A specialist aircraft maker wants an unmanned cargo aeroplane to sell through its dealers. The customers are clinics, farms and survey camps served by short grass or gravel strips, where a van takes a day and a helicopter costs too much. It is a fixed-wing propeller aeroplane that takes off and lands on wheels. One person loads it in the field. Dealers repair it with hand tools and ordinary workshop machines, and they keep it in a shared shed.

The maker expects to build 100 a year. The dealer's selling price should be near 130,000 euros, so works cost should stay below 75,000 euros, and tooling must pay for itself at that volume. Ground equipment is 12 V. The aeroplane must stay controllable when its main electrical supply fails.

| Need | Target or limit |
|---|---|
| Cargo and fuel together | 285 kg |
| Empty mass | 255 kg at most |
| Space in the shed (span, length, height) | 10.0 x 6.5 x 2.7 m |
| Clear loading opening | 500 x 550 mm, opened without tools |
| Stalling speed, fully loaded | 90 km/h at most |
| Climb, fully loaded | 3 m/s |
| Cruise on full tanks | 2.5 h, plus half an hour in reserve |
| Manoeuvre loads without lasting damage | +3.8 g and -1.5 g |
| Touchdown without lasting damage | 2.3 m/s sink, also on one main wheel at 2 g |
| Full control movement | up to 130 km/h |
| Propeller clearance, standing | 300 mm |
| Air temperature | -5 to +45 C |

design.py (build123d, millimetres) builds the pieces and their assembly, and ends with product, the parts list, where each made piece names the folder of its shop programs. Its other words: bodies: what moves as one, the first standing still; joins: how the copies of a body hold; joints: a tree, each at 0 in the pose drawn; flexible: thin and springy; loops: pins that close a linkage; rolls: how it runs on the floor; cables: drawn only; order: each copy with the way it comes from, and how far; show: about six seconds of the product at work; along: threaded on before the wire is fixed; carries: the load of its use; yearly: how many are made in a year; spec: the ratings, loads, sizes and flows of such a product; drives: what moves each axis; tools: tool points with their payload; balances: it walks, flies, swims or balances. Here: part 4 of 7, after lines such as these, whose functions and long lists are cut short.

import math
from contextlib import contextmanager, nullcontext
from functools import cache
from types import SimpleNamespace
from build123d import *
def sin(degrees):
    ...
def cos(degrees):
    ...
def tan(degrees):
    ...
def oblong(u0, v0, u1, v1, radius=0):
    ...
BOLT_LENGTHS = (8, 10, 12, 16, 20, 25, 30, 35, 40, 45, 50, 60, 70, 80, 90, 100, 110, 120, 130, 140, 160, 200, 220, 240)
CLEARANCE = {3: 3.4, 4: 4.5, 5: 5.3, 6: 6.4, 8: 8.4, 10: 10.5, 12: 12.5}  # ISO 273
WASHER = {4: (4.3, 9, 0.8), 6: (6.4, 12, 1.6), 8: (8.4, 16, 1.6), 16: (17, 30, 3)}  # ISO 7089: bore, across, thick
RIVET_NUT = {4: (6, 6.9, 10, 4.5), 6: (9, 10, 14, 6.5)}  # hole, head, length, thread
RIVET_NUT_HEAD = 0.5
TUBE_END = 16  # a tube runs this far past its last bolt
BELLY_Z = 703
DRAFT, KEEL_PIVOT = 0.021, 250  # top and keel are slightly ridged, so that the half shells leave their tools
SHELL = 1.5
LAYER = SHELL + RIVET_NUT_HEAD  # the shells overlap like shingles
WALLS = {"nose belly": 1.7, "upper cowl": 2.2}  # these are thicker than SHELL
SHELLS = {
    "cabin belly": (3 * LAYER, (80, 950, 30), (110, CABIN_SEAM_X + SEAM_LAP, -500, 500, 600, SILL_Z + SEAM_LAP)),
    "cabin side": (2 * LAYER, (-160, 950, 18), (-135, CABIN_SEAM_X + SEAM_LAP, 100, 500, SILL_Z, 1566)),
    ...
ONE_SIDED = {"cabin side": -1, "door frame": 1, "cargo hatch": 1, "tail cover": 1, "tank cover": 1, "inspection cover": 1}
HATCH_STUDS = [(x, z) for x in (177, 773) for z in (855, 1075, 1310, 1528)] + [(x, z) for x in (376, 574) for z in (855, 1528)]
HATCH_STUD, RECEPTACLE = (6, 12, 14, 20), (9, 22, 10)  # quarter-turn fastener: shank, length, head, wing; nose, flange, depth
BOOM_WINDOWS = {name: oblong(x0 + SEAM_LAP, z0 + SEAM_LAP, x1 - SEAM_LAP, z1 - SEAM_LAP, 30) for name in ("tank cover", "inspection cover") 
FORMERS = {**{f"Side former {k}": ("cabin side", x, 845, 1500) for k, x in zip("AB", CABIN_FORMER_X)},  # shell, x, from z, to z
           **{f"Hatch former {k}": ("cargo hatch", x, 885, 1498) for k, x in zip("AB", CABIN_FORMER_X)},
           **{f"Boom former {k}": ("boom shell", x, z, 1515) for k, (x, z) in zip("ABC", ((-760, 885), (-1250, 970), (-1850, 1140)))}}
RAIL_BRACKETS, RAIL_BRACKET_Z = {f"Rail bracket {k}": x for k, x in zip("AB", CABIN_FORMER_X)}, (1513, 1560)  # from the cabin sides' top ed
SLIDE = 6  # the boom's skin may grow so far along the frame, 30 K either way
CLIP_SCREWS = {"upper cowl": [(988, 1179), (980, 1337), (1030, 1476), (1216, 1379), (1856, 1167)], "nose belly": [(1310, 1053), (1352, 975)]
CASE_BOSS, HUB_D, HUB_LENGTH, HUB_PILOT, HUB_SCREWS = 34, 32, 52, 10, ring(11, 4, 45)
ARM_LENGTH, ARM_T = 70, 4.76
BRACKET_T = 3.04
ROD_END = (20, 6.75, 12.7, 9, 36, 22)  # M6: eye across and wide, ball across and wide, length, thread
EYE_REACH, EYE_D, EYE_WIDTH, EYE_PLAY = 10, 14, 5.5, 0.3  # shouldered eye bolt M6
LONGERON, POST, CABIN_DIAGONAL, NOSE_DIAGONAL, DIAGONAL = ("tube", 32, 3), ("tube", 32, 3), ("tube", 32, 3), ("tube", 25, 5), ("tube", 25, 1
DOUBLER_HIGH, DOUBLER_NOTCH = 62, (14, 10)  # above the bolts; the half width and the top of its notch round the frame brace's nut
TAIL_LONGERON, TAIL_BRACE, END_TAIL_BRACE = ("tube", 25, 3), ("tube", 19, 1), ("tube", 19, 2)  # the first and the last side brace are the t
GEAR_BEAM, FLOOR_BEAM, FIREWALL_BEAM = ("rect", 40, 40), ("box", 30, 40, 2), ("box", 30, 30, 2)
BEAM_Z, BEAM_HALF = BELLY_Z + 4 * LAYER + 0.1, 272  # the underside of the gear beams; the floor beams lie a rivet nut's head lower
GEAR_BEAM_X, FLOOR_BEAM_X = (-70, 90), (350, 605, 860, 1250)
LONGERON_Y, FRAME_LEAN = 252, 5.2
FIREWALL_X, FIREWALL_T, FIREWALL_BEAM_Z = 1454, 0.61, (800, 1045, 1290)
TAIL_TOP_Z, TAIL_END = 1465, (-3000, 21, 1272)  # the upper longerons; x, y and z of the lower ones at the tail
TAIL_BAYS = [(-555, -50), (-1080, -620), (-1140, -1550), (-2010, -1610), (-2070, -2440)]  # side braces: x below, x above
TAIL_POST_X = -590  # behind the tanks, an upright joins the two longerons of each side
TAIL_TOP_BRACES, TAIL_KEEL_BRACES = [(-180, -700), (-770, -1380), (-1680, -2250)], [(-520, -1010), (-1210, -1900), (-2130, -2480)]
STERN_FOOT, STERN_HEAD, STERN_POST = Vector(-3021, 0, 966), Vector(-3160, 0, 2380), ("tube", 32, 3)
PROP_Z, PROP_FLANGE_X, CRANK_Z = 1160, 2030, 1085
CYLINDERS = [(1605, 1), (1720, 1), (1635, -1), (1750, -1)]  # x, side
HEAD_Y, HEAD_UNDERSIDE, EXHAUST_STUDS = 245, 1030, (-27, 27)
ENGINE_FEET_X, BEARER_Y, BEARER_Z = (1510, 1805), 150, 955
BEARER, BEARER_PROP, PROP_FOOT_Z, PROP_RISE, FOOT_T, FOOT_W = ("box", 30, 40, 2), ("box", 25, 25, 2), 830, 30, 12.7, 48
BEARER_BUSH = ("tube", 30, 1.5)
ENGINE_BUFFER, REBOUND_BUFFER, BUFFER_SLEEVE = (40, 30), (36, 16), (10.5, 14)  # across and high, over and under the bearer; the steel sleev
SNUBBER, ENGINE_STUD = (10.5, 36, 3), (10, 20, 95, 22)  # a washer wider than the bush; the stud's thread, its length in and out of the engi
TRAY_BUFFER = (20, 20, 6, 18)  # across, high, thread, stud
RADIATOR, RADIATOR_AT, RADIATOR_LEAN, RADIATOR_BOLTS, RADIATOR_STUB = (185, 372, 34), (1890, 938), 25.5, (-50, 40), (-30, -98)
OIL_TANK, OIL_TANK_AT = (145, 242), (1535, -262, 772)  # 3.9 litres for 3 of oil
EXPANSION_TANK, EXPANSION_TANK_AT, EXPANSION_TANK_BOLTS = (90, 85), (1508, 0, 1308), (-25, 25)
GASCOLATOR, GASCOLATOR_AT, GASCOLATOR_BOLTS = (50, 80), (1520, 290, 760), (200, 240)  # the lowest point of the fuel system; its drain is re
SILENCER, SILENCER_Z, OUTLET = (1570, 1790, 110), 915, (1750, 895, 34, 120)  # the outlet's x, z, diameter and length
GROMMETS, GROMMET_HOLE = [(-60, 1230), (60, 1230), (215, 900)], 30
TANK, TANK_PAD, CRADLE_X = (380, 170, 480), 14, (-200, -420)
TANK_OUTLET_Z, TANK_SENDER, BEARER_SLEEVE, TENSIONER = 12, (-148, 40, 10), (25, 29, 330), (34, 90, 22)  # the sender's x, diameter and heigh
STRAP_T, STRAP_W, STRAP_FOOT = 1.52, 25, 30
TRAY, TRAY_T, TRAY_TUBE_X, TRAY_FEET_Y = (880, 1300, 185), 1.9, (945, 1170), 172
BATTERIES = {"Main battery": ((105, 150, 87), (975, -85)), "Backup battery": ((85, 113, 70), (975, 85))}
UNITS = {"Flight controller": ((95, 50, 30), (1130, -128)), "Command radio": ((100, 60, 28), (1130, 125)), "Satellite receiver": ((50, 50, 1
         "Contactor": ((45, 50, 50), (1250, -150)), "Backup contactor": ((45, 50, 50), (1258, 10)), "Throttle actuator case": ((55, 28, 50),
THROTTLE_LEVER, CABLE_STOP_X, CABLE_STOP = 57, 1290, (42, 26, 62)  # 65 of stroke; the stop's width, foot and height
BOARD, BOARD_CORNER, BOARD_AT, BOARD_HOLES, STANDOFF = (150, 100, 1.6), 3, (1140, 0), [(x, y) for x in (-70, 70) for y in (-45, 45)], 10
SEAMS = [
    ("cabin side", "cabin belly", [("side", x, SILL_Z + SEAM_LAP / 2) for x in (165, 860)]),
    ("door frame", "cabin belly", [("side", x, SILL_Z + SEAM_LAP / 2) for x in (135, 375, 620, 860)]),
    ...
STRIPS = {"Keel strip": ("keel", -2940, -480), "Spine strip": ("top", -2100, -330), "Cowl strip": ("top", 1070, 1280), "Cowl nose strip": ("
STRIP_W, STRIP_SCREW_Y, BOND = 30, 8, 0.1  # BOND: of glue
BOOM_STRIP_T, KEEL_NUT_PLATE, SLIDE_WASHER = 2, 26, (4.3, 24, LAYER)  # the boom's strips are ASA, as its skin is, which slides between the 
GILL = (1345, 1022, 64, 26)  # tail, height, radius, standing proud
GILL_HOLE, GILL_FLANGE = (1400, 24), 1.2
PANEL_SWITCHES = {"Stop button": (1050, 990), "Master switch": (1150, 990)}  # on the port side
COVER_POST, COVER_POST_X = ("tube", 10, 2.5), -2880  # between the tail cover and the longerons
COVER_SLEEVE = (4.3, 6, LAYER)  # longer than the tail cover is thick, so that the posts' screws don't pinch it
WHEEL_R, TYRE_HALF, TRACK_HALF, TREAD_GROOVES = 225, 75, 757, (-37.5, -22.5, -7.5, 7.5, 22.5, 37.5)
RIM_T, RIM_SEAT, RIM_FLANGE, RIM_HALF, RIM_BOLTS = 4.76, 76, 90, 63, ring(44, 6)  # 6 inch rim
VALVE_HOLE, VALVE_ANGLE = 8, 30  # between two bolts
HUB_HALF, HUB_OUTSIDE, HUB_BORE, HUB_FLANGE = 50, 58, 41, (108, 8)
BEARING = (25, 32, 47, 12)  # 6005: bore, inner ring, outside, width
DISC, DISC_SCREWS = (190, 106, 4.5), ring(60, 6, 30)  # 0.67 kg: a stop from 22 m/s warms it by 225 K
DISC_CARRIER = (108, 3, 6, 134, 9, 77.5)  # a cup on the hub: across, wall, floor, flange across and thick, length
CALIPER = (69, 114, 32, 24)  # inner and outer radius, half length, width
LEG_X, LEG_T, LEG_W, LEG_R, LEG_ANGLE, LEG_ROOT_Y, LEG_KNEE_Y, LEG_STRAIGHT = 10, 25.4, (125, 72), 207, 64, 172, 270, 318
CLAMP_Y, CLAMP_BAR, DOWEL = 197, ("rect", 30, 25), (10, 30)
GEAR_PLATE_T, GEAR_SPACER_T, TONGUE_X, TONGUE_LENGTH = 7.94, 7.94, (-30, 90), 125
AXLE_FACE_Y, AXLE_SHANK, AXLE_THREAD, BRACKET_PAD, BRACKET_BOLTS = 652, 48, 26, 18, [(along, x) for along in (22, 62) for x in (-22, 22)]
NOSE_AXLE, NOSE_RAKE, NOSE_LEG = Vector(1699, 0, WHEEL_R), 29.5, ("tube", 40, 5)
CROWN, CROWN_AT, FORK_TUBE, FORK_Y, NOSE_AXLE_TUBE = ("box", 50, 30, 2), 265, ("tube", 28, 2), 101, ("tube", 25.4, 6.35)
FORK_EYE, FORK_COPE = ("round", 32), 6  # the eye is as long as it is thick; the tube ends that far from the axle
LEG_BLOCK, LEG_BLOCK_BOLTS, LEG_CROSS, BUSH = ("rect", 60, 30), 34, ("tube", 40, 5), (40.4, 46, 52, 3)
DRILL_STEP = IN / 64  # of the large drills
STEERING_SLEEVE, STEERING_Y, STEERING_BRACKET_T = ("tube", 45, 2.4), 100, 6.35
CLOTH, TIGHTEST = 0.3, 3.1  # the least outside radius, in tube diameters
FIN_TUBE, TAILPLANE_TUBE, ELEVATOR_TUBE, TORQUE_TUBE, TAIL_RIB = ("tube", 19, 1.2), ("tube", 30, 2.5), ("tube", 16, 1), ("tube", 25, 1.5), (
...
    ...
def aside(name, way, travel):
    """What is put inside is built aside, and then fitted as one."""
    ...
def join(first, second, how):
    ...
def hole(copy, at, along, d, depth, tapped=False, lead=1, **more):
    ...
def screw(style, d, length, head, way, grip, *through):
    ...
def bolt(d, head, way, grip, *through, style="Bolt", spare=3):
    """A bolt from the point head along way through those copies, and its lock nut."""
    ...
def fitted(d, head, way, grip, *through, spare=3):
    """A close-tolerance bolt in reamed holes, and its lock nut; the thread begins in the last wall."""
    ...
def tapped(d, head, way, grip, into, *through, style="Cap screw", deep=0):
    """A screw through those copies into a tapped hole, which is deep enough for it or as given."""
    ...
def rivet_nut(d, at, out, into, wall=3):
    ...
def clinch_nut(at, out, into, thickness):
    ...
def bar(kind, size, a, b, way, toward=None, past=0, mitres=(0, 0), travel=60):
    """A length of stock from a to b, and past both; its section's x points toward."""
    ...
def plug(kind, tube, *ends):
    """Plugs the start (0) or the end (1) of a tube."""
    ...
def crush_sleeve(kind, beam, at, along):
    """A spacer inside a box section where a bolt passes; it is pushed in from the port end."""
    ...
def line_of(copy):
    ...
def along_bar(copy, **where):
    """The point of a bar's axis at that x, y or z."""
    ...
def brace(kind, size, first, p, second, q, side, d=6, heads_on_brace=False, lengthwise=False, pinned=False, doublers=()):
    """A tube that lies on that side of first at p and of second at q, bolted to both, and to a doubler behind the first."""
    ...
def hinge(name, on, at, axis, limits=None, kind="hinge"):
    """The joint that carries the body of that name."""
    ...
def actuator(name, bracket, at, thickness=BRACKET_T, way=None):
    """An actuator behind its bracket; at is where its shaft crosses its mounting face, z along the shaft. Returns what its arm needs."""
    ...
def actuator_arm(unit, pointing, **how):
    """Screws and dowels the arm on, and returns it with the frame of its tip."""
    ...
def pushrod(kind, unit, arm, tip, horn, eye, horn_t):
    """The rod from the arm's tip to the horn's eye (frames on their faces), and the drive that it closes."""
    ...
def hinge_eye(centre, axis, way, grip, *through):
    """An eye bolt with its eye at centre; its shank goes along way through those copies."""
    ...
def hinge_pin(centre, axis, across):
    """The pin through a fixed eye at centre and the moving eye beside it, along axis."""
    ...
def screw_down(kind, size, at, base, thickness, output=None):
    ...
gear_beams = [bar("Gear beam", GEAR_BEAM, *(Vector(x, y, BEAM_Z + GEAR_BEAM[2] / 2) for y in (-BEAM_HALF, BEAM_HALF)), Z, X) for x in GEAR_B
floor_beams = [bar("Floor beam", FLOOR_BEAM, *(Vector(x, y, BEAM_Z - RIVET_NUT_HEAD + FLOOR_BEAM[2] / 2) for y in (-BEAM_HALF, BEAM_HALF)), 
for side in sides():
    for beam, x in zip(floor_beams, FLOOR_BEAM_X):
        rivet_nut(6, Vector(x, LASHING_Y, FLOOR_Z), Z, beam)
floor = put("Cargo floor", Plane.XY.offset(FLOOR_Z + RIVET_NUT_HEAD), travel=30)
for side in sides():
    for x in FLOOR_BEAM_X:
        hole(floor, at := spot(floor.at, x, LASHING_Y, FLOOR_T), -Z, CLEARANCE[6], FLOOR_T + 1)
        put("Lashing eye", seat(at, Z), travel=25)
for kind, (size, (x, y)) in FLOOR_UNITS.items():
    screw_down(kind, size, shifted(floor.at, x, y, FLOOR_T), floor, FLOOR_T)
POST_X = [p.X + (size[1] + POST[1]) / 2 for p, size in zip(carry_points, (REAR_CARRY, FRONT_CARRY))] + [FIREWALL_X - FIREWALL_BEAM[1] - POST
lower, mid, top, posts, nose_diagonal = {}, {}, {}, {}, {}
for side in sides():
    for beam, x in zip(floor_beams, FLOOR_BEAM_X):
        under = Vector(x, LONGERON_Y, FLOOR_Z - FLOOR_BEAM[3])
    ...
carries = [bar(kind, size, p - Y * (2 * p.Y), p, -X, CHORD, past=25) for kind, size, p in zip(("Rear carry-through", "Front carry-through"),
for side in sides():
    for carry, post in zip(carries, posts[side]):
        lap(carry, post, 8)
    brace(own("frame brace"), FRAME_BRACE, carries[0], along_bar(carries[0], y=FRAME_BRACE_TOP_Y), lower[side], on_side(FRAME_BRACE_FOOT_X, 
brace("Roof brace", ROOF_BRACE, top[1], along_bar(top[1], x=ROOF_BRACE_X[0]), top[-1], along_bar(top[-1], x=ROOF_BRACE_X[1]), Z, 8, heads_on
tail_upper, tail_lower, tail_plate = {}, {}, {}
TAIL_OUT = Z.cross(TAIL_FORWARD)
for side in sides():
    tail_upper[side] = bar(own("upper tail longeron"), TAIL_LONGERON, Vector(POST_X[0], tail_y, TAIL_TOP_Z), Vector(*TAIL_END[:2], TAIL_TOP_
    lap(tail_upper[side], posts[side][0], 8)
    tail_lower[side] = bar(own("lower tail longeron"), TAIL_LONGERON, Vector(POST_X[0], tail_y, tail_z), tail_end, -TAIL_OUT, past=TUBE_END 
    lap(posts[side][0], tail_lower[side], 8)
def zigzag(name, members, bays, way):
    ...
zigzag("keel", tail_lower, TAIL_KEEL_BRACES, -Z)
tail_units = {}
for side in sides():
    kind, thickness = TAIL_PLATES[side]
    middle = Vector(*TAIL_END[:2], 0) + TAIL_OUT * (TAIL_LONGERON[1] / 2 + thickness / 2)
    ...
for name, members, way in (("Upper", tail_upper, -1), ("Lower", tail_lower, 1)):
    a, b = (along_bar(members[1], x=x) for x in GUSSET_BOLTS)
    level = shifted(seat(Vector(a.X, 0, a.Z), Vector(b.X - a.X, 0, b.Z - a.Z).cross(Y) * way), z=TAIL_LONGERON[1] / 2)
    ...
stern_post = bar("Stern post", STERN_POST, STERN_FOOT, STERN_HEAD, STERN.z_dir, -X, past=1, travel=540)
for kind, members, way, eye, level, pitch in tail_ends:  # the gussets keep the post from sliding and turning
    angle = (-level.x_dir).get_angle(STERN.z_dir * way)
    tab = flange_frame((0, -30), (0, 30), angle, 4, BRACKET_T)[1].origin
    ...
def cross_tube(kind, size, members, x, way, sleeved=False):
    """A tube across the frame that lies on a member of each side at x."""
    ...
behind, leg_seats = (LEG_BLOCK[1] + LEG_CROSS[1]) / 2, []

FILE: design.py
for kind, members, way, flip in (("Lower leg tube", lower, Z, -1), ("Upper leg tube", nose_diagonal, Z - X, 1)):
    normal = line_of(members[1])[1].cross(Y).normalized()
    reach = normal * math.copysign(members[1].r + LEG_CROSS[1] / 2, normal.dot(way))
    x = solve(lambda x: (along_bar(members[1], x=x) + reach - NOSE.origin).dot(NOSE.x_dir) + behind, 1200, 1300)
    tube = cross_tube(kind, LEG_CROSS, members, x, way)
    leg_seats.append(at := shifted(NOSE, z=(along_bar(members[1], x=x) + reach - NOSE.origin).dot(NOSE.z_dir)))
    with aside(kind + " block", NOSE.x_dir, 20):
        leg_block = bar("Leg block", LEG_BLOCK, spot(at, y=-45), spot(at, y=45), NOSE.x_dir)
        hole(leg_block, spot(at, z=LEG_BLOCK[2] / 2), -NOSE.z_dir, BUSH[1], LEG_BLOCK[2] + 1)
        join(put("Leg bush", seat(spot(at, z=flip * LEG_BLOCK[2] / 2), NOSE.z_dir * flip), travel=35), leg_block, "press")
    for y in (-LEG_BLOCK_BOLTS, LEG_BLOCK_BOLTS):
        fitted(8, spot(at, LEG_BLOCK[1] / 2, y), -NOSE.x_dir, LEG_BLOCK[1] + LEG_CROSS[1], tube, leg_block)
steering_face = seat(spot(leg_seats[1], 0, STEERING_Y, tube.r), NOSE.z_dir, Y)
steering_bracket = put("Steering bracket", steering_face, travel=20)
for x in (-10, 60):
    fitted(6, spot(steering_face, x, behind, STEERING_BRACKET_T), -NOSE.z_dir, STEERING_BRACKET_T + LEG_CROSS[1], steering_bracket, tube)
steering_unit = actuator("steering", steering_bracket, steering_face, STEERING_BRACKET_T)

# Firewall and engine
ENGINE_FOOT_Z, BUFFER_STACK = BEARER_Z + BEARER[1] / 2 + ENGINE_BUFFER[1], ENGINE_BUFFER[1] + BEARER[1] + REBOUND_BUFFER[1]
firewall_beams = [bar("Firewall beam " + name, FIREWALL_BEAM, *(Vector(FIREWALL_X - FIREWALL_BEAM[1] / 2, y * (along_bar(posts[1][2], z=z).Y + TUBE_END), z) for y in (-1, 1)), X, past=1)
                  for name, z in zip(("low", "middle", "high"), FIREWALL_BEAM_Z)]
for k, (beam, z) in enumerate(zip(firewall_beams, FIREWALL_BEAM_Z)):
    post_y = along_bar(posts[1][2], z=z).Y
    for y in (-post_y, *(-BEARER_Y, BEARER_Y) * (k < 2), post_y):
        crush_sleeve("Firewall beam sleeve", beam, Vector(FIREWALL_X - FIREWALL_BEAM[1] / 2, y, z), X)
firewall, front, through_beam = put("Firewall", FIREWALL_FRAME, X), FIREWALL_FRAME.origin.X, FIREWALL_T + FIREWALL_BEAM[1]
for y, z in GROMMETS:
    hole(firewall, Vector(front, y, z), -X, GROMMET_HOLE, 2)
    join(put("Grommet", seat(Vector(front, y, z), X), travel=10), firewall, "snap")
for side in sides():
    for beam, z in zip(firewall_beams, FIREWALL_BEAM_Z):
        fitted(8, Vector(front, along_bar(posts[side][2], z=z).Y, z), -X, through_beam + POST[1], firewall, beam, posts[side][2])
tabs = {}
for side in sides():
    with aside(own("engine mount"), X, 60):  # MIG fillet welds
        foot = put("Mount foot", Plane((front, BEARER_Y, 0), Z, X))
        back = shifted(RADIATOR_FRAME, z=-RADIATOR[2] - BRACKET_T)
        root = Vector(front + FOOT_T, BEARER_Y, BEARER_Z)
        nose = root + X * ((back.origin - root).dot(back.z_dir) / back.z_dir.X)
        bearer = bar("Engine bearer", BEARER, root, nose, X, Z, mitres=(0, RADIATOR_LEAN))
        rise = BEARER_Z - BEARER[1] / 2 - PROP_FOOT_Z
        knee = Vector(root.X, BEARER_Y, PROP_FOOT_Z)
        strut = bar("Bearer prop", BEARER_PROP, knee, knee + Vector(rise / tan(PROP_RISE), 0, rise), X - Z, Z, mitres=(PROP_RISE, PROP_RISE - 90), travel=30)
        for x in ENGINE_FEET_X:  # the rubbers' spigots bear in these
            hole(bearer, Vector(x, BEARER_Y, BEARER_Z + BEARER[1] / 2), -Z, BEARER_BUSH[1], BEARER[1] + 1)
            join(bar("Bearer bush", BEARER_BUSH, *(Vector(x, BEARER_Y, BEARER_Z + z) for z in (-BEARER[1] / 2, BEARER[1] / 2)), Z, X, travel=35), bearer, "weld")
        tabs[side] = put("Radiator tab", seat(nose, back.z_dir, Z), travel=20)
        for first, second in ((foot, bearer), (foot, strut), (bearer, strut), (bearer, tabs[side])):
            join(first, second, "weld")
    for beam, z in zip(firewall_beams[:2], FIREWALL_BEAM_Z):
        bolt(10, Vector(root.X, BEARER_Y, z), -X, FOOT_T + through_beam, foot, firewall, beam)
radiator = put("Radiator", RADIATOR_FRAME)
for side in sides():
    for up in RADIATOR_BOLTS:
        tapped(6, spot(tabs[side].at, up), RADIATOR_FRAME.z_dir, BRACKET_T, radiator, tabs[side], style="Bolt")
with aside("engine", Z, 200):
    engine = put("Engine", Plane.XY)
    PROP_FLANGE = Plane((PROP_FLANGE_X, 0, PROP_Z), Z, X)
    shaft = put("Propeller shaft", PROP_FLANGE, body="propeller", together=True)
    exhaust = put("Exhaust", Plane.XY, -Z)
    for x, side in CYLINDERS:
        for dx in EXHAUST_STUDS:
            tapped(8, Vector(x + dx, side * HEAD_Y, HEAD_UNDERSIDE - 6), Z, 6, engine, exhaust)
    for side in sides():
        for x in ENGINE_FEET_X:
            under = seat(Vector(x, BEARER_Y, ENGINE_FOOT_Z), Z)
            hole(engine, under.origin, Z, ENGINE_STUD[0], ENGINE_STUD[1] + 1, tapped=True)
            put("Engine stud", under, -Z, ENGINE_STUD[1] + 3)
            put("Buffer sleeve", shifted(under, z=-BUFFER_STACK), -Z, ENGINE_STUD[2] + 3)
            put("Engine buffer", shifted(under, z=-ENGINE_BUFFER[1]), -Z, ENGINE_STUD[2] + 3)
for side in sides():  # each stud runs through the bearer, so the rubber is only pressed, and the engine stays on without it
    for x in ENGINE_FEET_X:
        under, tip = seat(Vector(x, BEARER_Y, ENGINE_FOOT_Z - BUFFER_STACK), Z), ENGINE_STUD[2] - BUFFER_STACK + 1
        put("Rebound buffer", under, path=[-Z * (tip + REBOUND_BUFFER[1]), -X * 12 * (x > 1600) + Y * 45])
        put("Snubbing washer", shifted(under, z=-SNUBBER[2]), -Z, tip)
        put("Lock nut M10", seat(spot(under, z=-SNUBBER[2]), -Z), travel=tip - SNUBBER[2])
join(put("Tailpipe", Plane(Vector(OUTLET[0], OUTLET[3], OUTLET[1]), X, Z), Y, 250), exhaust, "clamp")
oil_tank = put("Oil tank", Plane.XY, path=[X * 12, -Y * 150])
for beam, z in zip(firewall_beams[:2], FIREWALL_BEAM_Z):
    tapped(6, Vector(front - through_beam, OIL_TANK_AT[1] + 40, z), X, through_beam, oil_tank, firewall, beam, style="Bolt", deep=10)
    by_way_of(-X * 20, Y * 110)
for kind, beam, z, ys in (("Expansion tank", firewall_beams[2], FIREWALL_BEAM_Z[2], EXPANSION_TANK_BOLTS), ("Gascolator", firewall_beams[0], FIREWALL_BEAM_Z[0], GASCOLATOR_BOLTS)):
    vessel = put(kind, Plane.XY, X, 20)
    for y in ys:
        bolt(6, Vector(front + 3, y, z), -X, 3 + through_beam, vessel, firewall, beam)
        by_way_of(-X * 15, Y * (100 - y))


def strap_down(kind, at, span, base, thickness, d, travel=110):
    band = put(kind, at, travel=travel)
    for end in (1, -1):
        bolt(d, spot(at, end * (span / 2 + STRAP_T + STRAP_FOOT - 11), 0, STRAP_T), -at.z_dir, STRAP_T + thickness, band, base, style="Cap screw")


# Fuel tanks; later they come out to port, with the tank cover, their straps and one side brace off
cradles = [cross_tube(kind, DIAGONAL, tail_lower, x, Z, sleeved=True) for kind, x in zip(("Front tank bearer", "Rear tank bearer"), CRADLE_X)]
TANK_LIFT = (BEARER_SLEEVE[1] - BEARER_SLEEVE[0]) / 2
cradle = shifted(seat((cradles[0].top.origin + cradles[1].top.origin) / 2, cradles[0].top.z_dir), z=TANK_LIFT)
for side in sides():
    put("Fuel tank", shifted(cradle, 0, TANK[1] / 2), path=[cradle.z_dir * (TANK_PAD + 2), (Z - X * 0.1) * 700])
for tube, travel in zip(cradles, (110, 650)):
    strap_down("Tank strap", seat(tube.top.origin, tube.top.z_dir, Y), 2 * TANK[1], tube, DIAGONAL[1], 6, travel)
for side in sides():
    for k, (below, above) in enumerate(TAIL_BAYS):
        size, way = END_TAIL_BRACE if k in (0, len(TAIL_BAYS) - 1) else TAIL_BRACE, -TAIL_OUT if k else TAIL_OUT  # the first lies outside, clear of the tank
        brace(f"Tail side brace {'ABCDE'[k]}", size, tail_lower[side], along_bar(tail_lower[side], x=below), tail_upper[side], along_bar(tail_upper[side], x=above), way, heads_on_brace=not k)
        if not k:
            by_way_of(-Y * 40 - X * 60, Z * 150)
    brace("Tail post", TAIL_BRACE, tail_lower[side], along_bar(tail_lower[side], x=TAIL_POST_X), tail_upper[side], along_bar(tail_upper[side], x=TAIL_POST_X), TAIL_OUT, heads_on_brace=True)
zigzag("top", tail_upper, TAIL_TOP_BRACES, Z)

# Shells
skins = {"firewall": {1: firewall, -1: firewall}}


def seam_spots(on, **which):
    """Each screw of the seams that have that outer or inner shell, on those sides: the shells, its place on the outside, its normal and the way down to the inner shell."""
    before = NOW.side
    for NOW.side in on:
        for outer, inner, screws in SEAMS:
            if which.get("outer", outer) == outer and which.get("inner", inner) == inner and all(ONE_SIDED.get(name, NOW.side) == NOW.side for name in (outer, inner)):
                for face, x, across in screws:
                    yield outer, inner, *on_hull(face, x, across, depth_of(outer)), depth_of(inner) - depth_of(outer)
    NOW.side = before


def set_nuts(name, on):
    for outer, inner, at, normal, down in seam_spots(on, inner=name):
        rivet_nut(4, at - normal * down, normal, skins[name][NOW.side], wall_of(name))


def clip_screw(copy, name, point, normal):
    bolt(4, point + normal * 0.03, -normal, wall_of(name) + 0.15, copy, style="Button screw")

def fit_shell(name, way, travel, handed=False, at=Plane.XY, strips=(), fittings=None):
    """Fits a shell with its rivet nuts, joining strips and fittings, and screws it to its neighbours."""
    on, kind = (NOW.side,) if handed or name in ONE_SIDED else (1, -1), own(name) if handed else name.capitalize()
    for outer, inner, point, normal, down in seam_spots(on, outer=name):
        if down > 1.5 * LAYER:
            put("Shell spacer", seat(point - normal * (down - RIVET_NUT_HEAD), normal), travel=5)
    with aside(kind, way, travel):
        copy = put(kind, at)
        skins.setdefault(name, {}).update({side: copy for side in on})
        set_nuts(name, on)
        for former_kind, (skin, x, *_) in FORMERS.items():
            if skin == name:
                join(put(former_kind, Plane((x, 0, 0), Y, Z), -Y, 30), copy, "glue")
        for _ in sides() if len(on) > 1 else on:
            for x, z in CLIP_SCREWS.get(name, ()):
                clip_screw(copy, name, *on_skin(x, z, depth_of(name)))
        if fittings:
            fittings(copy)
        for strip in strips:
            if NOW.side > 0:
                face, x0, x1 = STRIPS[strip]
                depth = depth_of(name) + wall_of(name) + DRAFT * STRIP_W / 2 + BOND / 2
                point, normal = on_hull(face, (x0 + x1) / 2, 0, depth)
                skins[strip] = put(strip, seat(point, -normal), travel=10)
                for x in VENTRAL_SCREWS if face == "keel" else ():
                    on_strip = seat(on_hull(face, x, 0, 0)[0] - normal * (depth + BOOM_STRIP_T), -normal)
                    hole(skins[strip], on_strip.origin, normal, 4 + 2 * SLIDE, BOOM_STRIP_T + 1)
                    clinch_nut(spot(on_strip, z=STRAP_T), -normal, put("Keel nut plate", on_strip, travel=10), STRAP_T)
                skins[strip].nuts = [spot(skins[strip].at, end * ((x1 - x0) / 2 - 15)) - Y * STRIP_SCREW_Y for end in (1, -1) if name == "upper cowl"]
                for nut in skins[strip].nuts:
                    clinch_nut(nut - normal * STRAP_T, -normal, skins[strip], STRAP_T)
            if NOW.side > 0 or not skins[strip].nuts:
                join(copy, skins[strip], "glue")
    for outer, inner, point, normal, down in seam_spots(on):
        if name in (outer, inner) and all(NOW.side in skins.get(other, ()) for other in (outer, inner)):
            screw("Button screw", 4, 16 if down > 1.5 * LAYER else 12, point + normal * 0.02, -normal, wall_of(outer) + 0.5, skins[outer][NOW.side])
    for strip in strips if NOW.side < 0 else ():  # the starboard upper cowl is screwed to the port one's strips, so each comes off sideways
        down, grip = skins[strip].at.z_dir, wall_of(name) + DRAFT * (STRIP_W - STRIP_SCREW_Y) / 2 + BOND / 2
        for nut in skins[strip].nuts:
            screw("Button screw", 4, 8, hand(nut) - down * grip, down, grip, copy)
    return copy


set_nuts("firewall", (1, -1))
belly = fit_shell("cabin belly", -Z, 150)
for beam in floor_beams[:3]:
    join(belly, beam, "glue")


def fit_cabin_side(skin):
    for kind, x in RAIL_BRACKETS.items():
        bracket = put(kind, Plane((x, 0, 0), Y, Z), -Y, 30)
        join(bracket, skin, "glue")
        join(bracket, top[NOW.side], "glue")
    for x, z in HATCH_STUDS if NOW.side > 0 else ():
        point, normal = on_skin(x, z, depth_of("door frame"))
        hole(skin, point, -normal, RECEPTACLE[0] + 0.2, SHELL + 2)
        join(put("Hatch receptacle", seat(point - normal * (SHELL + BOND), normal), -normal, 8), skin, "glue")


sill_tape = put("Sill tape", Plane.XY, -Y, 20)
for side in sides():
    fit_shell("door frame" if side > 0 else "cabin side", Y, 170, handed=side < 0, fittings=fit_cabin_side)
boom_tape = put("Boom tape", Plane.XY, -Y, 20)
for side in sides():
    fit_shell("boom shell", Y, 400, handed=True, at=BOOM_FRAME, strips=("Keel strip", "Spine strip"))
for tape, names in ((sill_tape, ("cabin belly", "cabin side")), (boom_tape, ("cabin side", "boom shell"))):
    for name in names:
        join(tape, skins[name][-1], "glue")
for name in BOOM_WINDOWS:
    fit_shell(name, Y, 60)


def cover_post(kind, longeron, face):
    """A post on a rivet nut in that longeron, square to the tail cover, with a washer on which the cover slides. Returns where the screw's sleeve stands."""
    start, along = line_of(longeron)

    def miss(z):
        point, normal = on_hull(face, COVER_POST_X, z, depth_of("tail cover"))
        return (point - start).dot(normal.cross(along))

    z = along_bar(longeron, x=COVER_POST_X).Z
    point, normal = on_hull(face, COVER_POST_X, solve(miss, z, z + 1), depth_of("tail cover"))
    gap = solve(lambda t: (point - normal * t - start).cross(along).length - longeron.r, 0, 1)
    rivet_nut(4, point - normal * (gap - BOND), normal, longeron)
    under = point - normal * ((SHELL + COVER_SLEEVE[2]) / 2)
    top_end = under - normal * SLIDE_WASHER[2]
    bar(kind, COVER_POST, point - normal * (gap - BOND - RIVET_NUT_HEAD), top_end, normal, travel=10)
    put("Slide washer", seat(top_end, normal), travel=5)
    return under, normal, min(n for n in BOLT_LENGTHS if n >= gap + RIVET_NUT[4][2] + 1)


cover_screws = [cover_post("Upper cover post", tail_upper[1], "upper side"), cover_post("Lower cover post", tail_lower[1], "side")]
tail_cover = fit_shell("tail cover", Y, 150, at=BOOM_FRAME)
for point, normal, length in cover_screws:  # each clamps its sleeve between two washers, and the cover slides between them
    hole(tail_cover, point, normal, COVER_SLEEVE[1] + 2 * SLIDE, 4)
    put("Cover sleeve", seat(point, normal), travel=5)
    put("Slide washer", seat(point + normal * COVER_SLEEVE[2], normal), travel=5)
    screw("Button screw", 4, length, point + normal * (COVER_SLEEVE[2] + SLIDE_WASHER[2]), -normal, 0)
for skin in (tail_cover, skins["boom shell"][-1]):
    hole(skin, on_stern(TAIL_TOP_Z + 10), STERN.z_dir, STERN_POST[1] + 2 * SLIDE, 40)
for unit in tail_units.values():
    hole(tail_cover, spot(unit.at, z=10), unit.at.z_dir, HUB_D + 2 * SLIDE, HUB_LENGTH)
fit_shell("lower cowl", -Z, 400, fittings=lambda cowl: join(put("Heat shield", Plane.XY, Y, 30), cowl, "glue"))
nose_belly = fit_shell("nose belly", -Z, 420)
for side in sides():
    hole(nose_belly, on_hull("side", GILL_HOLE[0], GILL[1], 0)[0], -Y, GILL_HOLE[1], 8)
    join(put(own("gill"), Plane.XY, Y, 20), nose_belly, "glue")
for kind, (x, z) in PANEL_SWITCHES.items():
    point, normal = on_hull("side", x, z, NOSE_DEPTH)
    hole(nose_belly, point, -normal, 22.5, 4)
    put(kind, seat(point + normal * 0.02, normal), travel=50)
    put("Switch nut", seat(point - normal * (WALLS["nose belly"] + 0.03), -normal), travel=48)

# Landing gear
def wheel(name, on, at, way, travel, braked=False):
    """A wheel on two ball bearings; at is its middle, z its axle, pointing outboard."""
    faces, grip = [at, Plane(at.origin, at.x_dir, -at.z_dir)], HUB_FLANGE[1] + 2 * RIM_T
    with aside(name, way, travel):
        hub = put("Wheel hub", at, body=name)
        for k, face in enumerate(faces):
            join(put("Bearing outer ring", shifted(face, z=HUB_HALF - BEARING[3]), travel=15, body=name), hub, "press")
            put("Bearing inner ring", shifted(face, z=HUB_HALF - BEARING[3]), together=True)
            if k == 0:
                bar("Bearing spacer", ("tube", 30, 2.4), *(spot(f, z=HUB_HALF - BEARING[3]) for f in faces), -at.z_dir, at.x_dir, travel=90)
        with moving(name):
            rims = [put("Rim half", shifted(faces[0], z=HUB_FLANGE[1] / 2))]
            radial = at.x_dir * cos(VALVE_ANGLE) + at.y_dir * sin(VALVE_ANGLE)
            up = (radial * RIM_CONE.X + at.z_dir * RIM_CONE.Z).normalized()
            valve = seat(spot(rims[0].at, z=RIM_T) + radial * RIM_LINE[1][0] + up * (RIM_CONE.length / 2), at.z_dir * up.dot(radial) - radial * up.dot(at.z_dir), up)
            hole(rims[0], valve.origin, -valve.z_dir, VALVE_HOLE, RIM_T + 2)
            join(put("Tyre valve", valve, travel=RIM_T + 3), rims[0], "press")  # it is part of the inner tube, which is not drawn
            join(put("Tyre", at, -at.z_dir, 140), rims[0], "press")  # the air presses the beads against both flanges
            rims.append(put("Rim half", shifted(faces[1], z=HUB_FLANGE[1] / 2), travel=80))
            carriers = [put("Disc carrier", shifted(faces[1], z=grip / 2), travel=HUB_HALF)] if braked else []
            floor_t = DISC_CARRIER[2] * braked
            for x, y in RIM_BOLTS:
                bolt(6, spot(faces[1], x, y, grip / 2 + floor_t), at.z_dir, grip + floor_t, hub, *rims, *carriers, style="Cap screw" if braked else "Bolt")
            for carrier in carriers:
                disc = put("Brake disc", shifted(carrier.at, z=DISC_CARRIER[5]), travel=20)
                for x, y in DISC_SCREWS:
                    hole(carrier, spot(disc.at, x, y), at.z_dir, 6, DISC_CARRIER[4], tapped=True)
                    screw("Button screw", 6, 16, spot(disc.at, x, y, DISC[2]), at.z_dir, DISC[2], disc)
    hinge(name, on, at.origin, Y)


gear_plates = {}
for side in sides():
    for x in GEAR_BEAM_X:
        for y in (CLAMP_Y, LONGERON_Y):  # the bolts clamp metal, not the shell
            hole(skins["boom shell"][side], Vector(x, y, BELLY_Z), Z, 30, 6)
            put("Gear spacer", seat(Vector(x, y, BEAM_Z), -Z), travel=20)
    gear_plates[side] = put(own("gear plate"), Plane.XY.offset(GEAR_PLATE_Z), -Z)
    for beam, x in zip(gear_beams, GEAR_BEAM_X):
        fitted(10, Vector(x, LONGERON_Y, GEAR_PLATE_Z), Z, LOWER_Z + lower[side].r - GEAR_PLATE_Z, gear_plates[side], beam, lower[side])
        by_way_of(*[Z * (DOUBLER_HIGH - lower[side].r)] * (x > POST_X[0]), -Y * 150, X * (300 - x))
    with aside(own("main gear"), -Z, 60):
        leg = put("Main leg", LEG_FRAME)
        pin = Vector(LEG_X, CLAMP_Y, LEG_FRAME.origin.Z)
        hole(leg, pin, Z, DOWEL[0], LEG_T + 1, ream=True)
        hole(gear_plates[side], pin + Z * LEG_T, Z, DOWEL[0] + 0.3, GEAR_PLATE_T + 1)
        join(put("Dowel", seat(pin, Z), travel=35), leg, "press")
        face = Plane((LEG_X, AXLE_FACE_Y, WHEEL_R), -X, Y)
        bracket = put("Axle bracket", Plane(face.origin, Y, Z), LEG_OUT, 20)
        for up, x in BRACKET_BOLTS:
            tapped(8, LEG_TOE - LEG_DOWN * up + X * x - LEG_OUT * LEG_T, LEG_OUT, LEG_T, bracket, leg, deep=BRACKET_PAD + 1)
        hole(bracket, face.origin, -Y, BEARING[0], AXLE_SHANK + 1, ream=True)
        axle = put("Main axle", face, travel=AXLE_SHANK + 5)
        bolt(6, spot(face, -LEG_W[1] / 2, 0, -28), -X, LEG_W[1], bracket, axle)
        torque_plate = put("Torque plate", face, travel=190)
        hole(torque_plate, face.origin, Y, BEARING[1] - 0.7, ARM_T + 1)
        for x in (-25, 25):
            tapped(6, spot(face, x, 0, ARM_T), -Y, ARM_T, bracket, torque_plate)
        wheel(own("wheel").lower(), "airframe", shifted(face, z=TRACK_HALF - AXLE_FACE_Y), Y, 140, braked=True)
        put("Washer M16", at := shifted(face, z=TRACK_HALF + HUB_HALF - AXLE_FACE_Y), travel=30)
        put("Lock nut M16", shifted(at, z=WASHER[16][2]), travel=30)
        caliper = put("Brake caliper", shifted(face, z=ARM_T), -X, 40)
        for y in (-20, 20):
            tapped(6, spot(face, CALIPER[1] - 10, y), Y, ARM_T, caliper, torque_plate)
    below = LEG_FRAME.origin.Z - CLAMP_BAR[2]
    clamp = bar("Clamp bar", CLAMP_BAR, *(Vector(x, CLAMP_Y, below + CLAMP_BAR[2] / 2) for x in GEAR_BEAM_X), -Z, Y, past=24)
    for beam, x in zip(gear_beams, GEAR_BEAM_X):
        bolt(12, Vector(x, CLAMP_Y, below), Z, BEAM_Z + GEAR_BEAM[2] - below, clamp, gear_plates[side], beam)
        by_way_of(Z * 15, -Y * 100, X * (300 - x))

# Nose leg and fork
hole(nose_belly, spot(NOSE, z=520), NOSE.z_dir, 50, 70)
flange_face = LEG_BLOCK[2] / 2 + BUSH[3]
arm_seat = shifted(leg_seats[1], z=tube.r + HUB_LENGTH)
with moving("steering"):
    with aside("nose gear", -NOSE.z_dir, 560):  # MIG fillet welds
        crown = bar("Fork crown", CROWN, spot(NOSE, 0, -FORK_Y, CROWN_AT), spot(NOSE, 0, FORK_Y, CROWN_AT), NOSE.x_dir, past=20)
        nose_leg = bar("Nose leg", NOSE_LEG, spot(NOSE, z=CROWN_AT - CROWN[2] / 2), spot(arm_seat, z=ARM_T), NOSE.z_dir, NOSE.x_dir, past=3)
        forks = [bar("Fork tube", FORK_TUBE, spot(NOSE, 0, y, FORK_COPE + 3), spot(NOSE, 0, y, CROWN_AT + CROWN[2] / 2), -NOSE.z_dir, NOSE.x_dir, past=3) for y in (-FORK_Y, FORK_Y)]
        for member, y in zip((nose_leg, *forks), (0, -FORK_Y, FORK_Y)):
            hole(crown, spot(NOSE, 0, y, CROWN_AT + CROWN[2] / 2), -NOSE.z_dir, round(math.ceil(2 * member.r / DRILL_STEP) * DRILL_STEP, 3), CROWN[2] + 1)
            join(member, crown, "weld")
        join(put("Leg collar", shifted(leg_seats[0], z=-flange_face - ARM_T), travel=420), nose_leg, "weld")
        inside, eyes = FORK_Y - FORK_EYE[1] / 2, []
        for fork, end in zip(forks, (-1, 1)):  # the axle's bolt clamps collars and bearings between their flat faces
            hole(fork, spot(NOSE, y=end * FORK_Y - FORK_EYE[1]), Y, FORK_EYE[1], 2 * FORK_EYE[1], cope=True)
            eyes.append(bar("Fork eye", FORK_EYE, spot(NOSE, y=end * inside), spot(NOSE, y=end * (inside + FORK_EYE[1])), -NOSE.z_dir, NOSE.x_dir, travel=30))
            join(eyes[-1], fork, "weld")
        with aside("nose axle", -NOSE.z_dir, 100):
            bar("Nose axle", NOSE_AXLE_TUBE, spot(NOSE, y=-inside + 0.2), spot(NOSE, y=inside - 0.2), Y, NOSE.x_dir)
            wheel("nose wheel", "steering", seat(NOSE_AXLE, Y), Y, 140)
            for end in (1, -1):
                bar("Axle collar", ("tube", 30, 2.4), spot(NOSE, y=end * HUB_HALF), spot(NOSE, y=end * inside), Y * end, NOSE.x_dir, travel=35)
        fitted(12, spot(NOSE, y=-FORK_Y - FORK_EYE[1] / 2), Y, 2 * FORK_Y + FORK_EYE[1], *eyes)
        for fork in forks:
            plug("Fork plug", fork, 1)
    with aside("steering arm", NOSE.z_dir, 62):
        sleeve = bar("Steering sleeve", STEERING_SLEEVE, spot(leg_seats[1], z=flange_face + 0.5), arm_seat.origin, NOSE.z_dir, NOSE.x_dir)
        steering_arm = put("Steering arm", arm_seat, travel=10)
        hole(steering_arm, arm_seat.origin, NOSE.z_dir, NOSE_LEG[1] + 0.6, ARM_T + 1)
        join(sleeve, steering_arm, "weld")
    fitted(8, spot(arm_seat, -sleeve.r, 0, -26), NOSE.x_dir, STEERING_SLEEVE[1], sleeve, nose_leg)
    by_way_of(-X * 80, step=-2)
hinge("steering", "airframe", leg_seats[0].origin, NOSE.z_dir, (-25, 25))
JOINTS.append(JOINTS.pop(next(k for k, joint in enumerate(JOINTS) if joint["name"] == "nose wheel")))
pushrod("Steering rod", steering_unit, *actuator_arm(steering_unit, NOSE.x_dir), steering_arm, shifted(arm_seat, ARM_LENGTH, 0, ARM_T), ARM_T)

# Avionics tray on four rubber buffers
tray_tubes = [cross_tube("Tray tube", DIAGONAL, mid, x, Z) for x in TRAY_TUBE_X]
for side in sides():
    for tube in tray_tubes:
        put("Tray buffer", shifted(tube.top, 0, TRAY_FEET_Y), travel=20)
        screw("Bolt", 6, 30, spot(tube.top, 0, TRAY_FEET_Y, -DIAGONAL[1]), Z, DIAGONAL[1], tube)
        by_way_of(-X * 50)
with aside("avionics", Z, 40):
    tray = put("Avionics tray", Plane.XY.offset(tray_tubes[0].top.origin.Z + TRAY_BUFFER[1]))
    DECK = shifted(tray.at, z=TRAY_T)
    for kind, (size, (x, y)) in BATTERIES.items():
        put(kind, shifted(DECK, x, y))
        strap_down(kind + " strap", shifted(DECK, x, y), size[0], tray, TRAY_T, 4)
    for kind, (size, (x, y)) in UNITS.items():
        case = screw_down(kind, size, shifted(DECK, x, y), tray, TRAY_T, "Throttle actuator lever" if kind.startswith("Throttle") else None)
    THROTTLE = case.output.at
    cable_stop = put("Cable stop", shifted(DECK, CABLE_STOP_X, spot(THROTTLE, THROTTLE_LEVER).Y), travel=20)
    SHEATHS = [Vector(CABLE_STOP_X + 4 + BRACKET_T, cable_stop.at.origin.Y + y, spot(THROTTLE, z=7).Z) for y in (6, -6)]
    for y, sheath in zip((12, -12), SHEATHS):
        bolt(4, spot(cable_stop.at, -CABLE_STOP[1] / 2, y, BRACKET_T), -Z, BRACKET_T + TRAY_T, cable_stop, tray, style="Cap screw")
        hole(cable_stop, sheath, -X, CLEARANCE[6], BRACKET_T + 1)  # for the sheath's adjusting screw
    for x, y in BOARD_HOLES:
        put("Standoff", at := shifted(DECK, BOARD_AT[0] + x, BOARD_AT[1] + y), travel=15)
        screw("Cap screw", 3, 6, spot(at, z=-TRAY_T), Z, TRAY_T, tray)
    board = put("Power board", shifted(DECK, *BOARD_AT, STANDOFF), travel=30)
    for x, y in BOARD_HOLES:
        screw("Cap screw", 3, 6, spot(board.at, x, y, BOARD[2]), -Z, BOARD[2], board)
for side in sides():
    for x in TRAY_TUBE_X:
        hole(tray, at := spot(DECK, x, TRAY_FEET_Y), -Z, CLEARANCE[6], TRAY_T + 1)
        put("Lock nut M6", seat(at, Z), travel=20)
# The lever pulls two Bowden cables; the carburettors' levers at their far ends belong to the engine and have no joint
hinge("throttle", "airframe", THROTTLE.origin, Z, (-35, 35))
DRIVES.append({"joint": "throttle", "by": [case.name, case.output.name], "rated": 3, "peak": 8, "speed": 70})

# Tail
def framed(name, at, way, travel=40):
    """The frame of a tail surface with its ribs TIG-welded in; they are coped to the tube with a hole saw, and slid in from the wider side."""
    (size, corners), (axis, stations) = surfaces()[name], RIBS[name]
    with aside(own(name + " frame"), way, travel):
        frame = put(name.capitalize() + " frame", at)
        for station in stations:
            ends = []
            for p, q in zip(corners, corners[1:] + corners[:1]):
                inward = Z.cross(Vector(*q[:2]) - Vector(*p[:2])).normalized()
                p, q = (tuple(Vector(*c[:2]) + inward * (size[1] / 2)) for c in (p, q))
                if min(p[axis], q[axis]) < station < max(p[axis], q[axis]):
                    u, v, _ = (a + (b - a) * (station - p[axis]) / (q[axis] - p[axis]) for a, b in zip(p, q))
                    ends.append(((u, v)[1 - axis], spot(at, u, 0, v), at.x_dir * inward.Y - at.z_dir * inward.X))
            (_, a, first), (_, b, second) = sorted(ends, key=lambda end: end[0])
            toward, along = (at.x_dir, at.z_dir)[axis] * math.copysign(1, station), (b - a).normalized()
            if station == HORN_RIB_Z:  # a flat bar, mitred to the tubes
                leans = [math.degrees(math.atan(tangent.dot(along) / tangent.dot(toward))) for tangent in (first, second)]
                a, b = (end + along * (inward * size[1] / 2 / cos(lean)) for end, inward, lean in zip((a, b), (1, -1), leans))
                frame.rib = bar("Rudder rib C", HORN_RIB, a, b, at.y_dir, toward, mitres=leans, travel=20)
                join(frame.rib, frame, "weld")
                continue
            kind = f"{name.capitalize()} rib {'AB'[sorted({abs(s) for s in stations if s != HORN_RIB_Z}).index(abs(station))]}"
            wider = first * math.copysign(1, along.dot(second * (first.dot(toward) / second.dot(toward)) - first))
            rib = bar(kind, TAIL_RIB, a, b, wider, toward, past=0.5, travel=80)
            by_way_of(along * 3, at.y_dir * 20)
            for end, tangent in ((a, first), (b, second)):
                hole(rib, end - tangent * size[1], tangent, size[1], 2 * size[1], cope=True)
            join(rib, frame, "weld")
    frame.r, frame.notches = size[1] / 2, []
    return frame

def covered(name, frame):
    """Glues the cloth on both faces; it is notched where bolts leave the frame."""
    covers = []
    for face in (1, -1):
        kind, at = f"{name.capitalize()} cover {'AB'[face < 0]}", frame.at
        if name == "tailplane":
            kind, at = "Tailplane cover", Plane(at.origin, at.x_dir, at.z_dir * -face)
        covers.append(copy := put(kind, at, frame.at.y_dir * face * NOW.side, 30))
        join(copy, frame, "glue")
        for point, way, d, depth in frame.notches:
            hole(copy, point, way, d, depth)
    return covers


def moving_eye(k, centre, axis, way, grip, *through):
    """Every other moving eye lies on the other side of its fixed one, so the surface can't slide."""
    hinge_eye(centre + axis * ((-1) ** k * (EYE_WIDTH + EYE_PLAY)), axis, way, grip, *through)
    return centre + axis * ((-1) ** k * (EYE_WIDTH + EYE_PLAY)) + way * EYE_REACH


LEVEL = Plane((0, 0, TAILPLANE_Z), X, Y)
elevator_hinge = Vector(TORQUE_TUBE_X + TORQUE_TUBE[1] / 2 + EYE_REACH, 0, TAILPLANE_Z)
nose_slope = (TAILPLANE_NOSE_X - TAILPLANE_TIP_X) / TAIL_HALF_SPAN
spar_x, r = elevator_hinge.X + EYE_REACH + TAILPLANE_TUBE[1] / 2, TAILPLANE_TUBE[1] / 2
nose_x = solve(lambda x: TAILPLANE_NOSE_X - r * math.hypot(1, nose_slope) - nose_slope * along_bar(tail_upper[1], x=x).Y - x, -2500, -2550)
feet = [along_bar(tail_upper[1], x=x) + Z * (TAIL_LONGERON[1] / 2) for x in (spar_x, nose_x)]
fin_foot = spot(LEVEL, corner_arcs(surfaces()["tailplane"][1], -r)[2][1].X) + Z * r
for side in sides():
    for at in feet:
        if side > 0 and at is feet[0]:  # open to the edge, so that the tail cover comes off sideways
            hole(tail_cover, Vector(at.X, TAILPLANE_FOOT[1], at.Z + 10), Z, 38, 15)
        else:
            hole(skins["boom shell"][side], at + Z * 10, Z, TAILPLANE_FOOT[1] + 2 * SLIDE, 15)
        rivet_nut(6, at, Z, tail_upper[side])
        bar("Tailplane foot", TAILPLANE_FOOT, at + Z * RIVET_NUT_HEAD, Vector(at.X, at.Y, TAILPLANE_Z - r), Z, travel=35)
with aside("tailplane", Z, 60):
    tailplane = framed("tailplane", LEVEL, Z)
    rivet_nut(6, fin_foot, Z, tailplane)
    tailplane.notches.append((fin_foot + Z, -Z, 17, 2 * r + 2))
    for side in (1, -1):
        for y in ELEVATOR_HINGES:
            hinge_eye(elevator_hinge + Y * (side * y), Y, X, 2 * r, tailplane)
            tailplane.notches.append((elevator_hinge + Y * (side * y) + X * EYE_REACH, X, 14, 6))
        tailplane.notches += [(Vector(at.X, side * at.Y, TAILPLANE_Z + r + 1), -Z, 17, 2 * r + 2) for at in feet]
    covered("tailplane", tailplane)
for side in sides():
    for at in feet:
        screw("Cap screw", 6, 70, Vector(at.X, at.Y, TAILPLANE_Z + r), -Z, 2 * r, tailplane)
with aside("elevator", STERN.z_dir, 900), moving("elevator"):
    torque_tube = bar("Torque tube", TORQUE_TUBE, *(Vector(TORQUE_TUBE_X, y, TAILPLANE_Z) for y in (-TAIL_HALF_SPAN, TAIL_HALF_SPAN)), Z, X)
    elevator_horn = put("Elevator horn", Plane((TORQUE_TUBE_X, ELEVATOR_HORN_Y, TAILPLANE_Z), -Z, Y), Y, TAIL_HALF_SPAN)
    hole(elevator_horn, elevator_horn.at.origin, Y, TORQUE_TUBE[1] + 0.3, BRACKET_T + 1)
    join(elevator_horn, torque_tube, "weld")
    for side in sides():
        join(put("Torque tube plug", seat(Vector(TORQUE_TUBE_X, TAIL_HALF_SPAN, TAILPLANE_Z), Y), travel=20), torque_tube, "press")
        stations = [y + (-1) ** k * (EYE_WIDTH + EYE_PLAY) for k, y in enumerate(ELEVATOR_HINGES)] + list(ELEVATOR_BOLTS)
        washers = [put("Washer M6", seat(Vector(TORQUE_TUBE_X - torque_tube.r, y, TAILPLANE_Z), -X), travel=5) for y in stations]
        half, grip = framed("elevator", LEVEL, -X), TORQUE_TUBE[1] + WASHER[6][2] + ELEVATOR_TUBE[1]
        half.notches = [(washer.at.origin, -X, 14, 7) for washer in washers]
        for k, y in enumerate(ELEVATOR_HINGES):
            moving_eye(k, elevator_hinge + Y * y, Y, -X, grip, torque_tube, half)
        for y in ELEVATOR_BOLTS:
            fitted(6, Vector(TORQUE_TUBE_X + torque_tube.r, y, TAILPLANE_Z), -X, grip, torque_tube, half)
        covered("elevator", half)
for side in sides():
    for k, y in enumerate(ELEVATOR_HINGES):
        hinge_pin(elevator_hinge + Y * y, Y * (-1) ** k, Z)
hinge("elevator", "airframe", elevator_hinge, Y, (-20, 25))

# Fin and ventral fin are held to the stern post by the rudder's hinge bolts
plug("Post plug", stern_post, 0, 1)
bar("Fin foot", FIN_FOOT, fin_foot + Z * RIVET_NUT_HEAD, Vector(fin_foot.X, 0, FIN_ROOT_Z), Z, travel=20)
for z in RUDDER_HINGES:
    put("Washer M6", seat(on_stern(z) + STERN.x_dir * stern_post.r, STERN.x_dir), travel=5)
ventral_seats = [on_hull("keel", x, 0, 0) for x in VENTRAL_SCREWS]
for point, normal in ventral_seats:
    put("Slide washer", seat(point - normal * LAYER, normal), travel=5)
fin, ventral = framed("fin", Plane.XY, Z + X), framed("ventral fin", Plane.XY, X * 0.15 - Z)
screw("Bolt", 6, 45, Vector(fin_foot.X, 0, FIN_ROOT_Z + FIN_TUBE[1]), -Z, FIN_TUBE[1], fin)
fin.notches.append((Vector(fin_foot.X, 0, FIN_ROOT_Z), Z, 16, 6))
for point, normal in ventral_seats:
    screw("Bolt", 4, 30, point + normal * FIN_TUBE[1], -normal, FIN_TUBE[1], ventral)
    ventral.notches.append((point, normal, SLIDE_WASHER[1] + 2, 6))
    for half in skins["boom shell"].values():
        hole(half, point, -normal, 4 + 2 * SLIDE, 6)
rudder_hinges = [on_stern(z) - STERN.x_dir * (stern_post.r + EYE_REACH) for z in RUDDER_HINGES]
for centre, frame in zip(rudder_hinges, (ventral, fin, fin)):
    hinge_eye(centre, STERN.z_dir, STERN.x_dir, STERN_POST[1] + WASHER[6][2] + FIN_TUBE[1], stern_post, frame)
    frame.notches.append((centre + STERN.x_dir * (EYE_REACH + STERN_POST[1]), STERN.x_dir, 14, 7))
covered("fin", fin)
covered("ventral fin", ventral)
with aside("rudder", -STERN.x_dir, 60), moving("rudder"):
    rudder = framed("rudder", Plane.XY, -X)
    for k, centre in enumerate(rudder_hinges):
        rudder.notches.append((moving_eye(k + 1, centre, STERN.z_dir, -STERN.x_dir, FIN_TUBE[1], rudder), -STERN.x_dir, 14, 6))
    horn_seat = seat(on_stern(RUDDER_HORN_Z) - STERN.x_dir * (stern_post.r + 2 * EYE_REACH + rudder.r) + Y * (rudder.r + CLOTH), Y, -STERN.z_dir)
    horn_bolts = [along_bar(rudder.rib, x=horn_seat.origin.X - aft) for aft in HORN_BOLTS]
    for at in horn_bolts:
        for out in (Y, -Y):
            put("Horn spacer", seat(at + out * (HORN_RIB[2] / 2), out), travel=5)
    cloths = covered("rudder", rudder)
    rudder_horn = put("Rudder horn", horn_seat, travel=20)
    for at in horn_bolts:
        fitted(5, at - Y * (rudder.r + CLOTH), Y, FIN_TUBE[1] + 2 * CLOTH + BRACKET_T, rudder.rib, rudder_horn)
        for cloth in cloths:
            hole(cloth, at - Y * (rudder.r + CLOTH), Y, CLEARANCE[5], FIN_TUBE[1] + 1)
for k, centre in enumerate(rudder_hinges):
    hinge_pin(centre, STERN.z_dir * (-1) ** (k + 1), Y)
hinge("rudder", "airframe", rudder_hinges[0], STERN.z_dir, (-30, 30))
pushrod("Elevator rod", tail_units["elevator"], *actuator_arm(tail_units["elevator"], Z), elevator_horn,
        seat(Vector(elevator_hinge.X, ELEVATOR_HORN_Y + BRACKET_T, TAILPLANE_Z - ARM_LENGTH), Y), BRACKET_T)
eye = horn_seat.origin - STERN.z_dir * (4 + BRACKET_T) + STERN.x_dir * (rudder.r + EYE_REACH) + Y * (RUDDER_HORN_Y - horn_seat.origin.Y)
pushrod("Rudder rod", tail_units["rudder"], *actuator_arm(tail_units["rudder"], -Z), rudder_horn, seat(eye, -STERN.z_dir), BRACKET_T)

# Wings
HORN_LEAN = -DROOP + 11  # the horn stands square to its pushrod
JURY_Y = JURY_TUBE_Y - (CROSS_TUBE[1] + JURY[1]) / 2
ARM_REACH = BRACKET_T + WASHER[6][2] * 2 + ROD_END[3] + ARM_T + HUB_LENGTH  # from a surface's inner end to its actuator's face
jury_bar = between_spars(0, JURY_Y + JURY[1])
jury_bar -= WING.z_dir * (((jury_bar - STRUT_KNEE).dot(STRUT_UP) + GEAR_PLATE_T - JURY[1] / 2) / WING.z_dir.dot(STRUT_UP))
jury_feet, jury_legs, CLOTH_WINDOWS = [], [], []
for k in (0, 1):
    foot, head = strut_line(k)
    on_strut = foot + (head - foot) * ((jury_bar - foot).dot(STRUT_OUT) / (head - foot).dot(STRUT_OUT))
    jury_feet.append(on_strut + STRUT_UP * ((STRUT_T + JURY[1]) / 2))
    jury_legs.append((jury_feet[k] + CHORD * JURY_INSET[k] - SPAN * JURY[1], between_spars(JURY_TOP_X[k], JURY_Y)))
    x, y = to_underside(jury_legs[k][0], jury_legs[k][1] - jury_legs[k][0])
    (u, v), corners = strut_window(k)
    CLOTH_WINDOWS += [(oblong(x - 20, y - 11, x + 15, y + 11, 8), False), ([(u + c[0], v + c[1], c[2]) for c in corners], False)]
ACCESS_AT = [(k, y) for k in (0, 1) for y in (JURY_Y - 20, STRUT_BEAM_Y - 40)]
CLOTH_WINDOWS += [(oblong(ACCESS_X[k] - ACCESS / 2, y - ACCESS / 2, ACCESS_X[k] + ACCESS / 2, y + ACCESS / 2, 15), True) for k, y in ACCESS_AT]
CLOTH_WINDOWS += [(oblong(ARM_SLOT[0], y0 - 4, ARM_SLOT[1], y0 - 4 + ARM_SLOT[2], 8), True) for y0, *_ in SURFACES.values()]
CLOTH_WINDOWS += [(oblong(ACTUATOR_ACCESS[0], y - ACTUATOR_ACCESS[2] / 2, ACTUATOR_ACCESS[1], y + ACTUATOR_ACCESS[2] / 2, 15), True) for y in ACTUATOR_ACCESS_Y]
ACTUATOR_TUBE_Y = {name: y0 + ARM_REACH + CROSS_TUBE[1] / 2 for name, (y0, *_) in SURFACES.items()}
DRAG_BAY, DRAG_WIRES = JURY_TUBE_Y - ACTUATOR_TUBE_Y["flap"], {}


def spar_at(k, y):
    """That spar, and its liner if it has one at y."""
    return spars[k], *(liners[kind] for kind, (spar, _, y0, y1) in LINERS.items() if spar == k and y0 < y < y1)


def cross_member(kind, y, wired=True):
    """A tube between the spars with a tapped plug glued into each end, a tang for the drag wires under each plug, and a bolt through each spar."""
    inset, eyes = CROSS_PLUG[0] + BRACKET_T * wired, {}
    ends = [between_spars(x, y) for x in (SPARS[0][1] / 2 + inset, CHORD_LENGTH - SPARS[1][1] / 2 - inset)]
    with aside(own(f"{kind} {round(y)}"), CHORD.cross(SPAN), 60):
        tube = bar(kind, CROSS_TUBE, *ends, WING.z_dir)
        for end, out in zip(ends, (-CHORD, CHORD)):
            join(put("Tube end plug", seat(end, out), travel=30), tube, "glue")
    for k, out in enumerate((-CHORD, CHORD)):
        tangs = [put("Wire tang", seat(spar_point(k, y) - out * spars[k].r, -out, SPAN), CHORD.cross(SPAN), 45)] if wired else []
        screw("Bolt", 8, (70, 100)[k], spar_point(k, y) + out * spars[k].r, -out, SPARS[k][1] + BRACKET_T, *spar_at(k, y), *tangs)
        for end in (1, -1) * wired:
            ear = flange_frame(*tang_edge(end), TANG_ANGLE, BRACKET_T, BRACKET_T)[1]
            under, over, edge = (spot(tangs[0].at, *spot(ear, TANG[1] / 2, up, z)) for up, z in ((TANG_EYE, 0), (TANG_EYE, BRACKET_T), (TANG_EAR, BRACKET_T / 2)))
            hole(tangs[0], under, over - under, CLEARANCE[6], BRACKET_T + 1)
            eyes[k, end] = edge
    tube.eyes = eyes
    return tube


def control_surface(name):
    """A flap or aileron: two tubes and welded ribs under cloth, with the horn at its inner end. Returns the horn and its eye."""
    y0, y1, ribs, limits, hinges = SURFACES[name]
    aft, body = -X * cos(DROOP) - WING.z_dir * sin(DROOP), own(name).lower()
    up, axis = SPAN.cross(aft), between_spars(-SPARS[0][1] / 2 - EYE_REACH, 0)
    at = Plane(axis + aft * (EYE_REACH + SURFACE_SPAR[1] / 2), aft, up)
    with aside(body, aft, 60), moving(body):
        spar = bar(own(name + " spar"), SURFACE_SPAR, at.origin + SPAN * y0, at.origin + SPAN * y1, up, aft)
        stations = [y0 + BRACKET_T / 2 + (y1 - y0 - (BRACKET_T + SURFACE_RIB_T) / 2) * k / (ribs - 1) for k in range(ribs)]
        webs = [put("Surface rib" if k else "Horn rib", Plane(at.origin + SPAN * y, aft, up), aft if k else -SPAN, 20) for k, y in enumerate(stations)]
        edge = bar(name.capitalize() + " edge", SURFACE_EDGE, *(spot(at, SURFACE_CHORD) + SPAN * y for y in (y0, y1)), aft, travel=20)
        for web in webs:  # TIG fillets
            join(web, spar, "weld")
            join(web, edge, "weld")
        for k, y in enumerate(hinges):
            moving_eye(k, axis + SPAN * y, SPAN, aft, SURFACE_SPAR[1], spar)
        cloth = put(name.capitalize() + " cover", Plane(at.origin + SPAN * ((y0 + BRACKET_T + y1) / 2), aft, up), SPAN, y1 - y0)
        join(cloth, spar, "glue")
        plug("Surface spar plug", spar, 0, 1)
    for k, y in enumerate(hinges):
        hinge_pin(axis + SPAN * y, SPAN * (-1) ** k, up)
    hinge(body, "airframe", axis + SPAN * y0, -SPAN, limits)
    return webs[0], seat(axis + SPAN * (y0 + BRACKET_T) + aft * (ARM_LENGTH * sin(HORN_LEAN)) + up * (ARM_LENGTH * cos(HORN_LEAN)), SPAN)
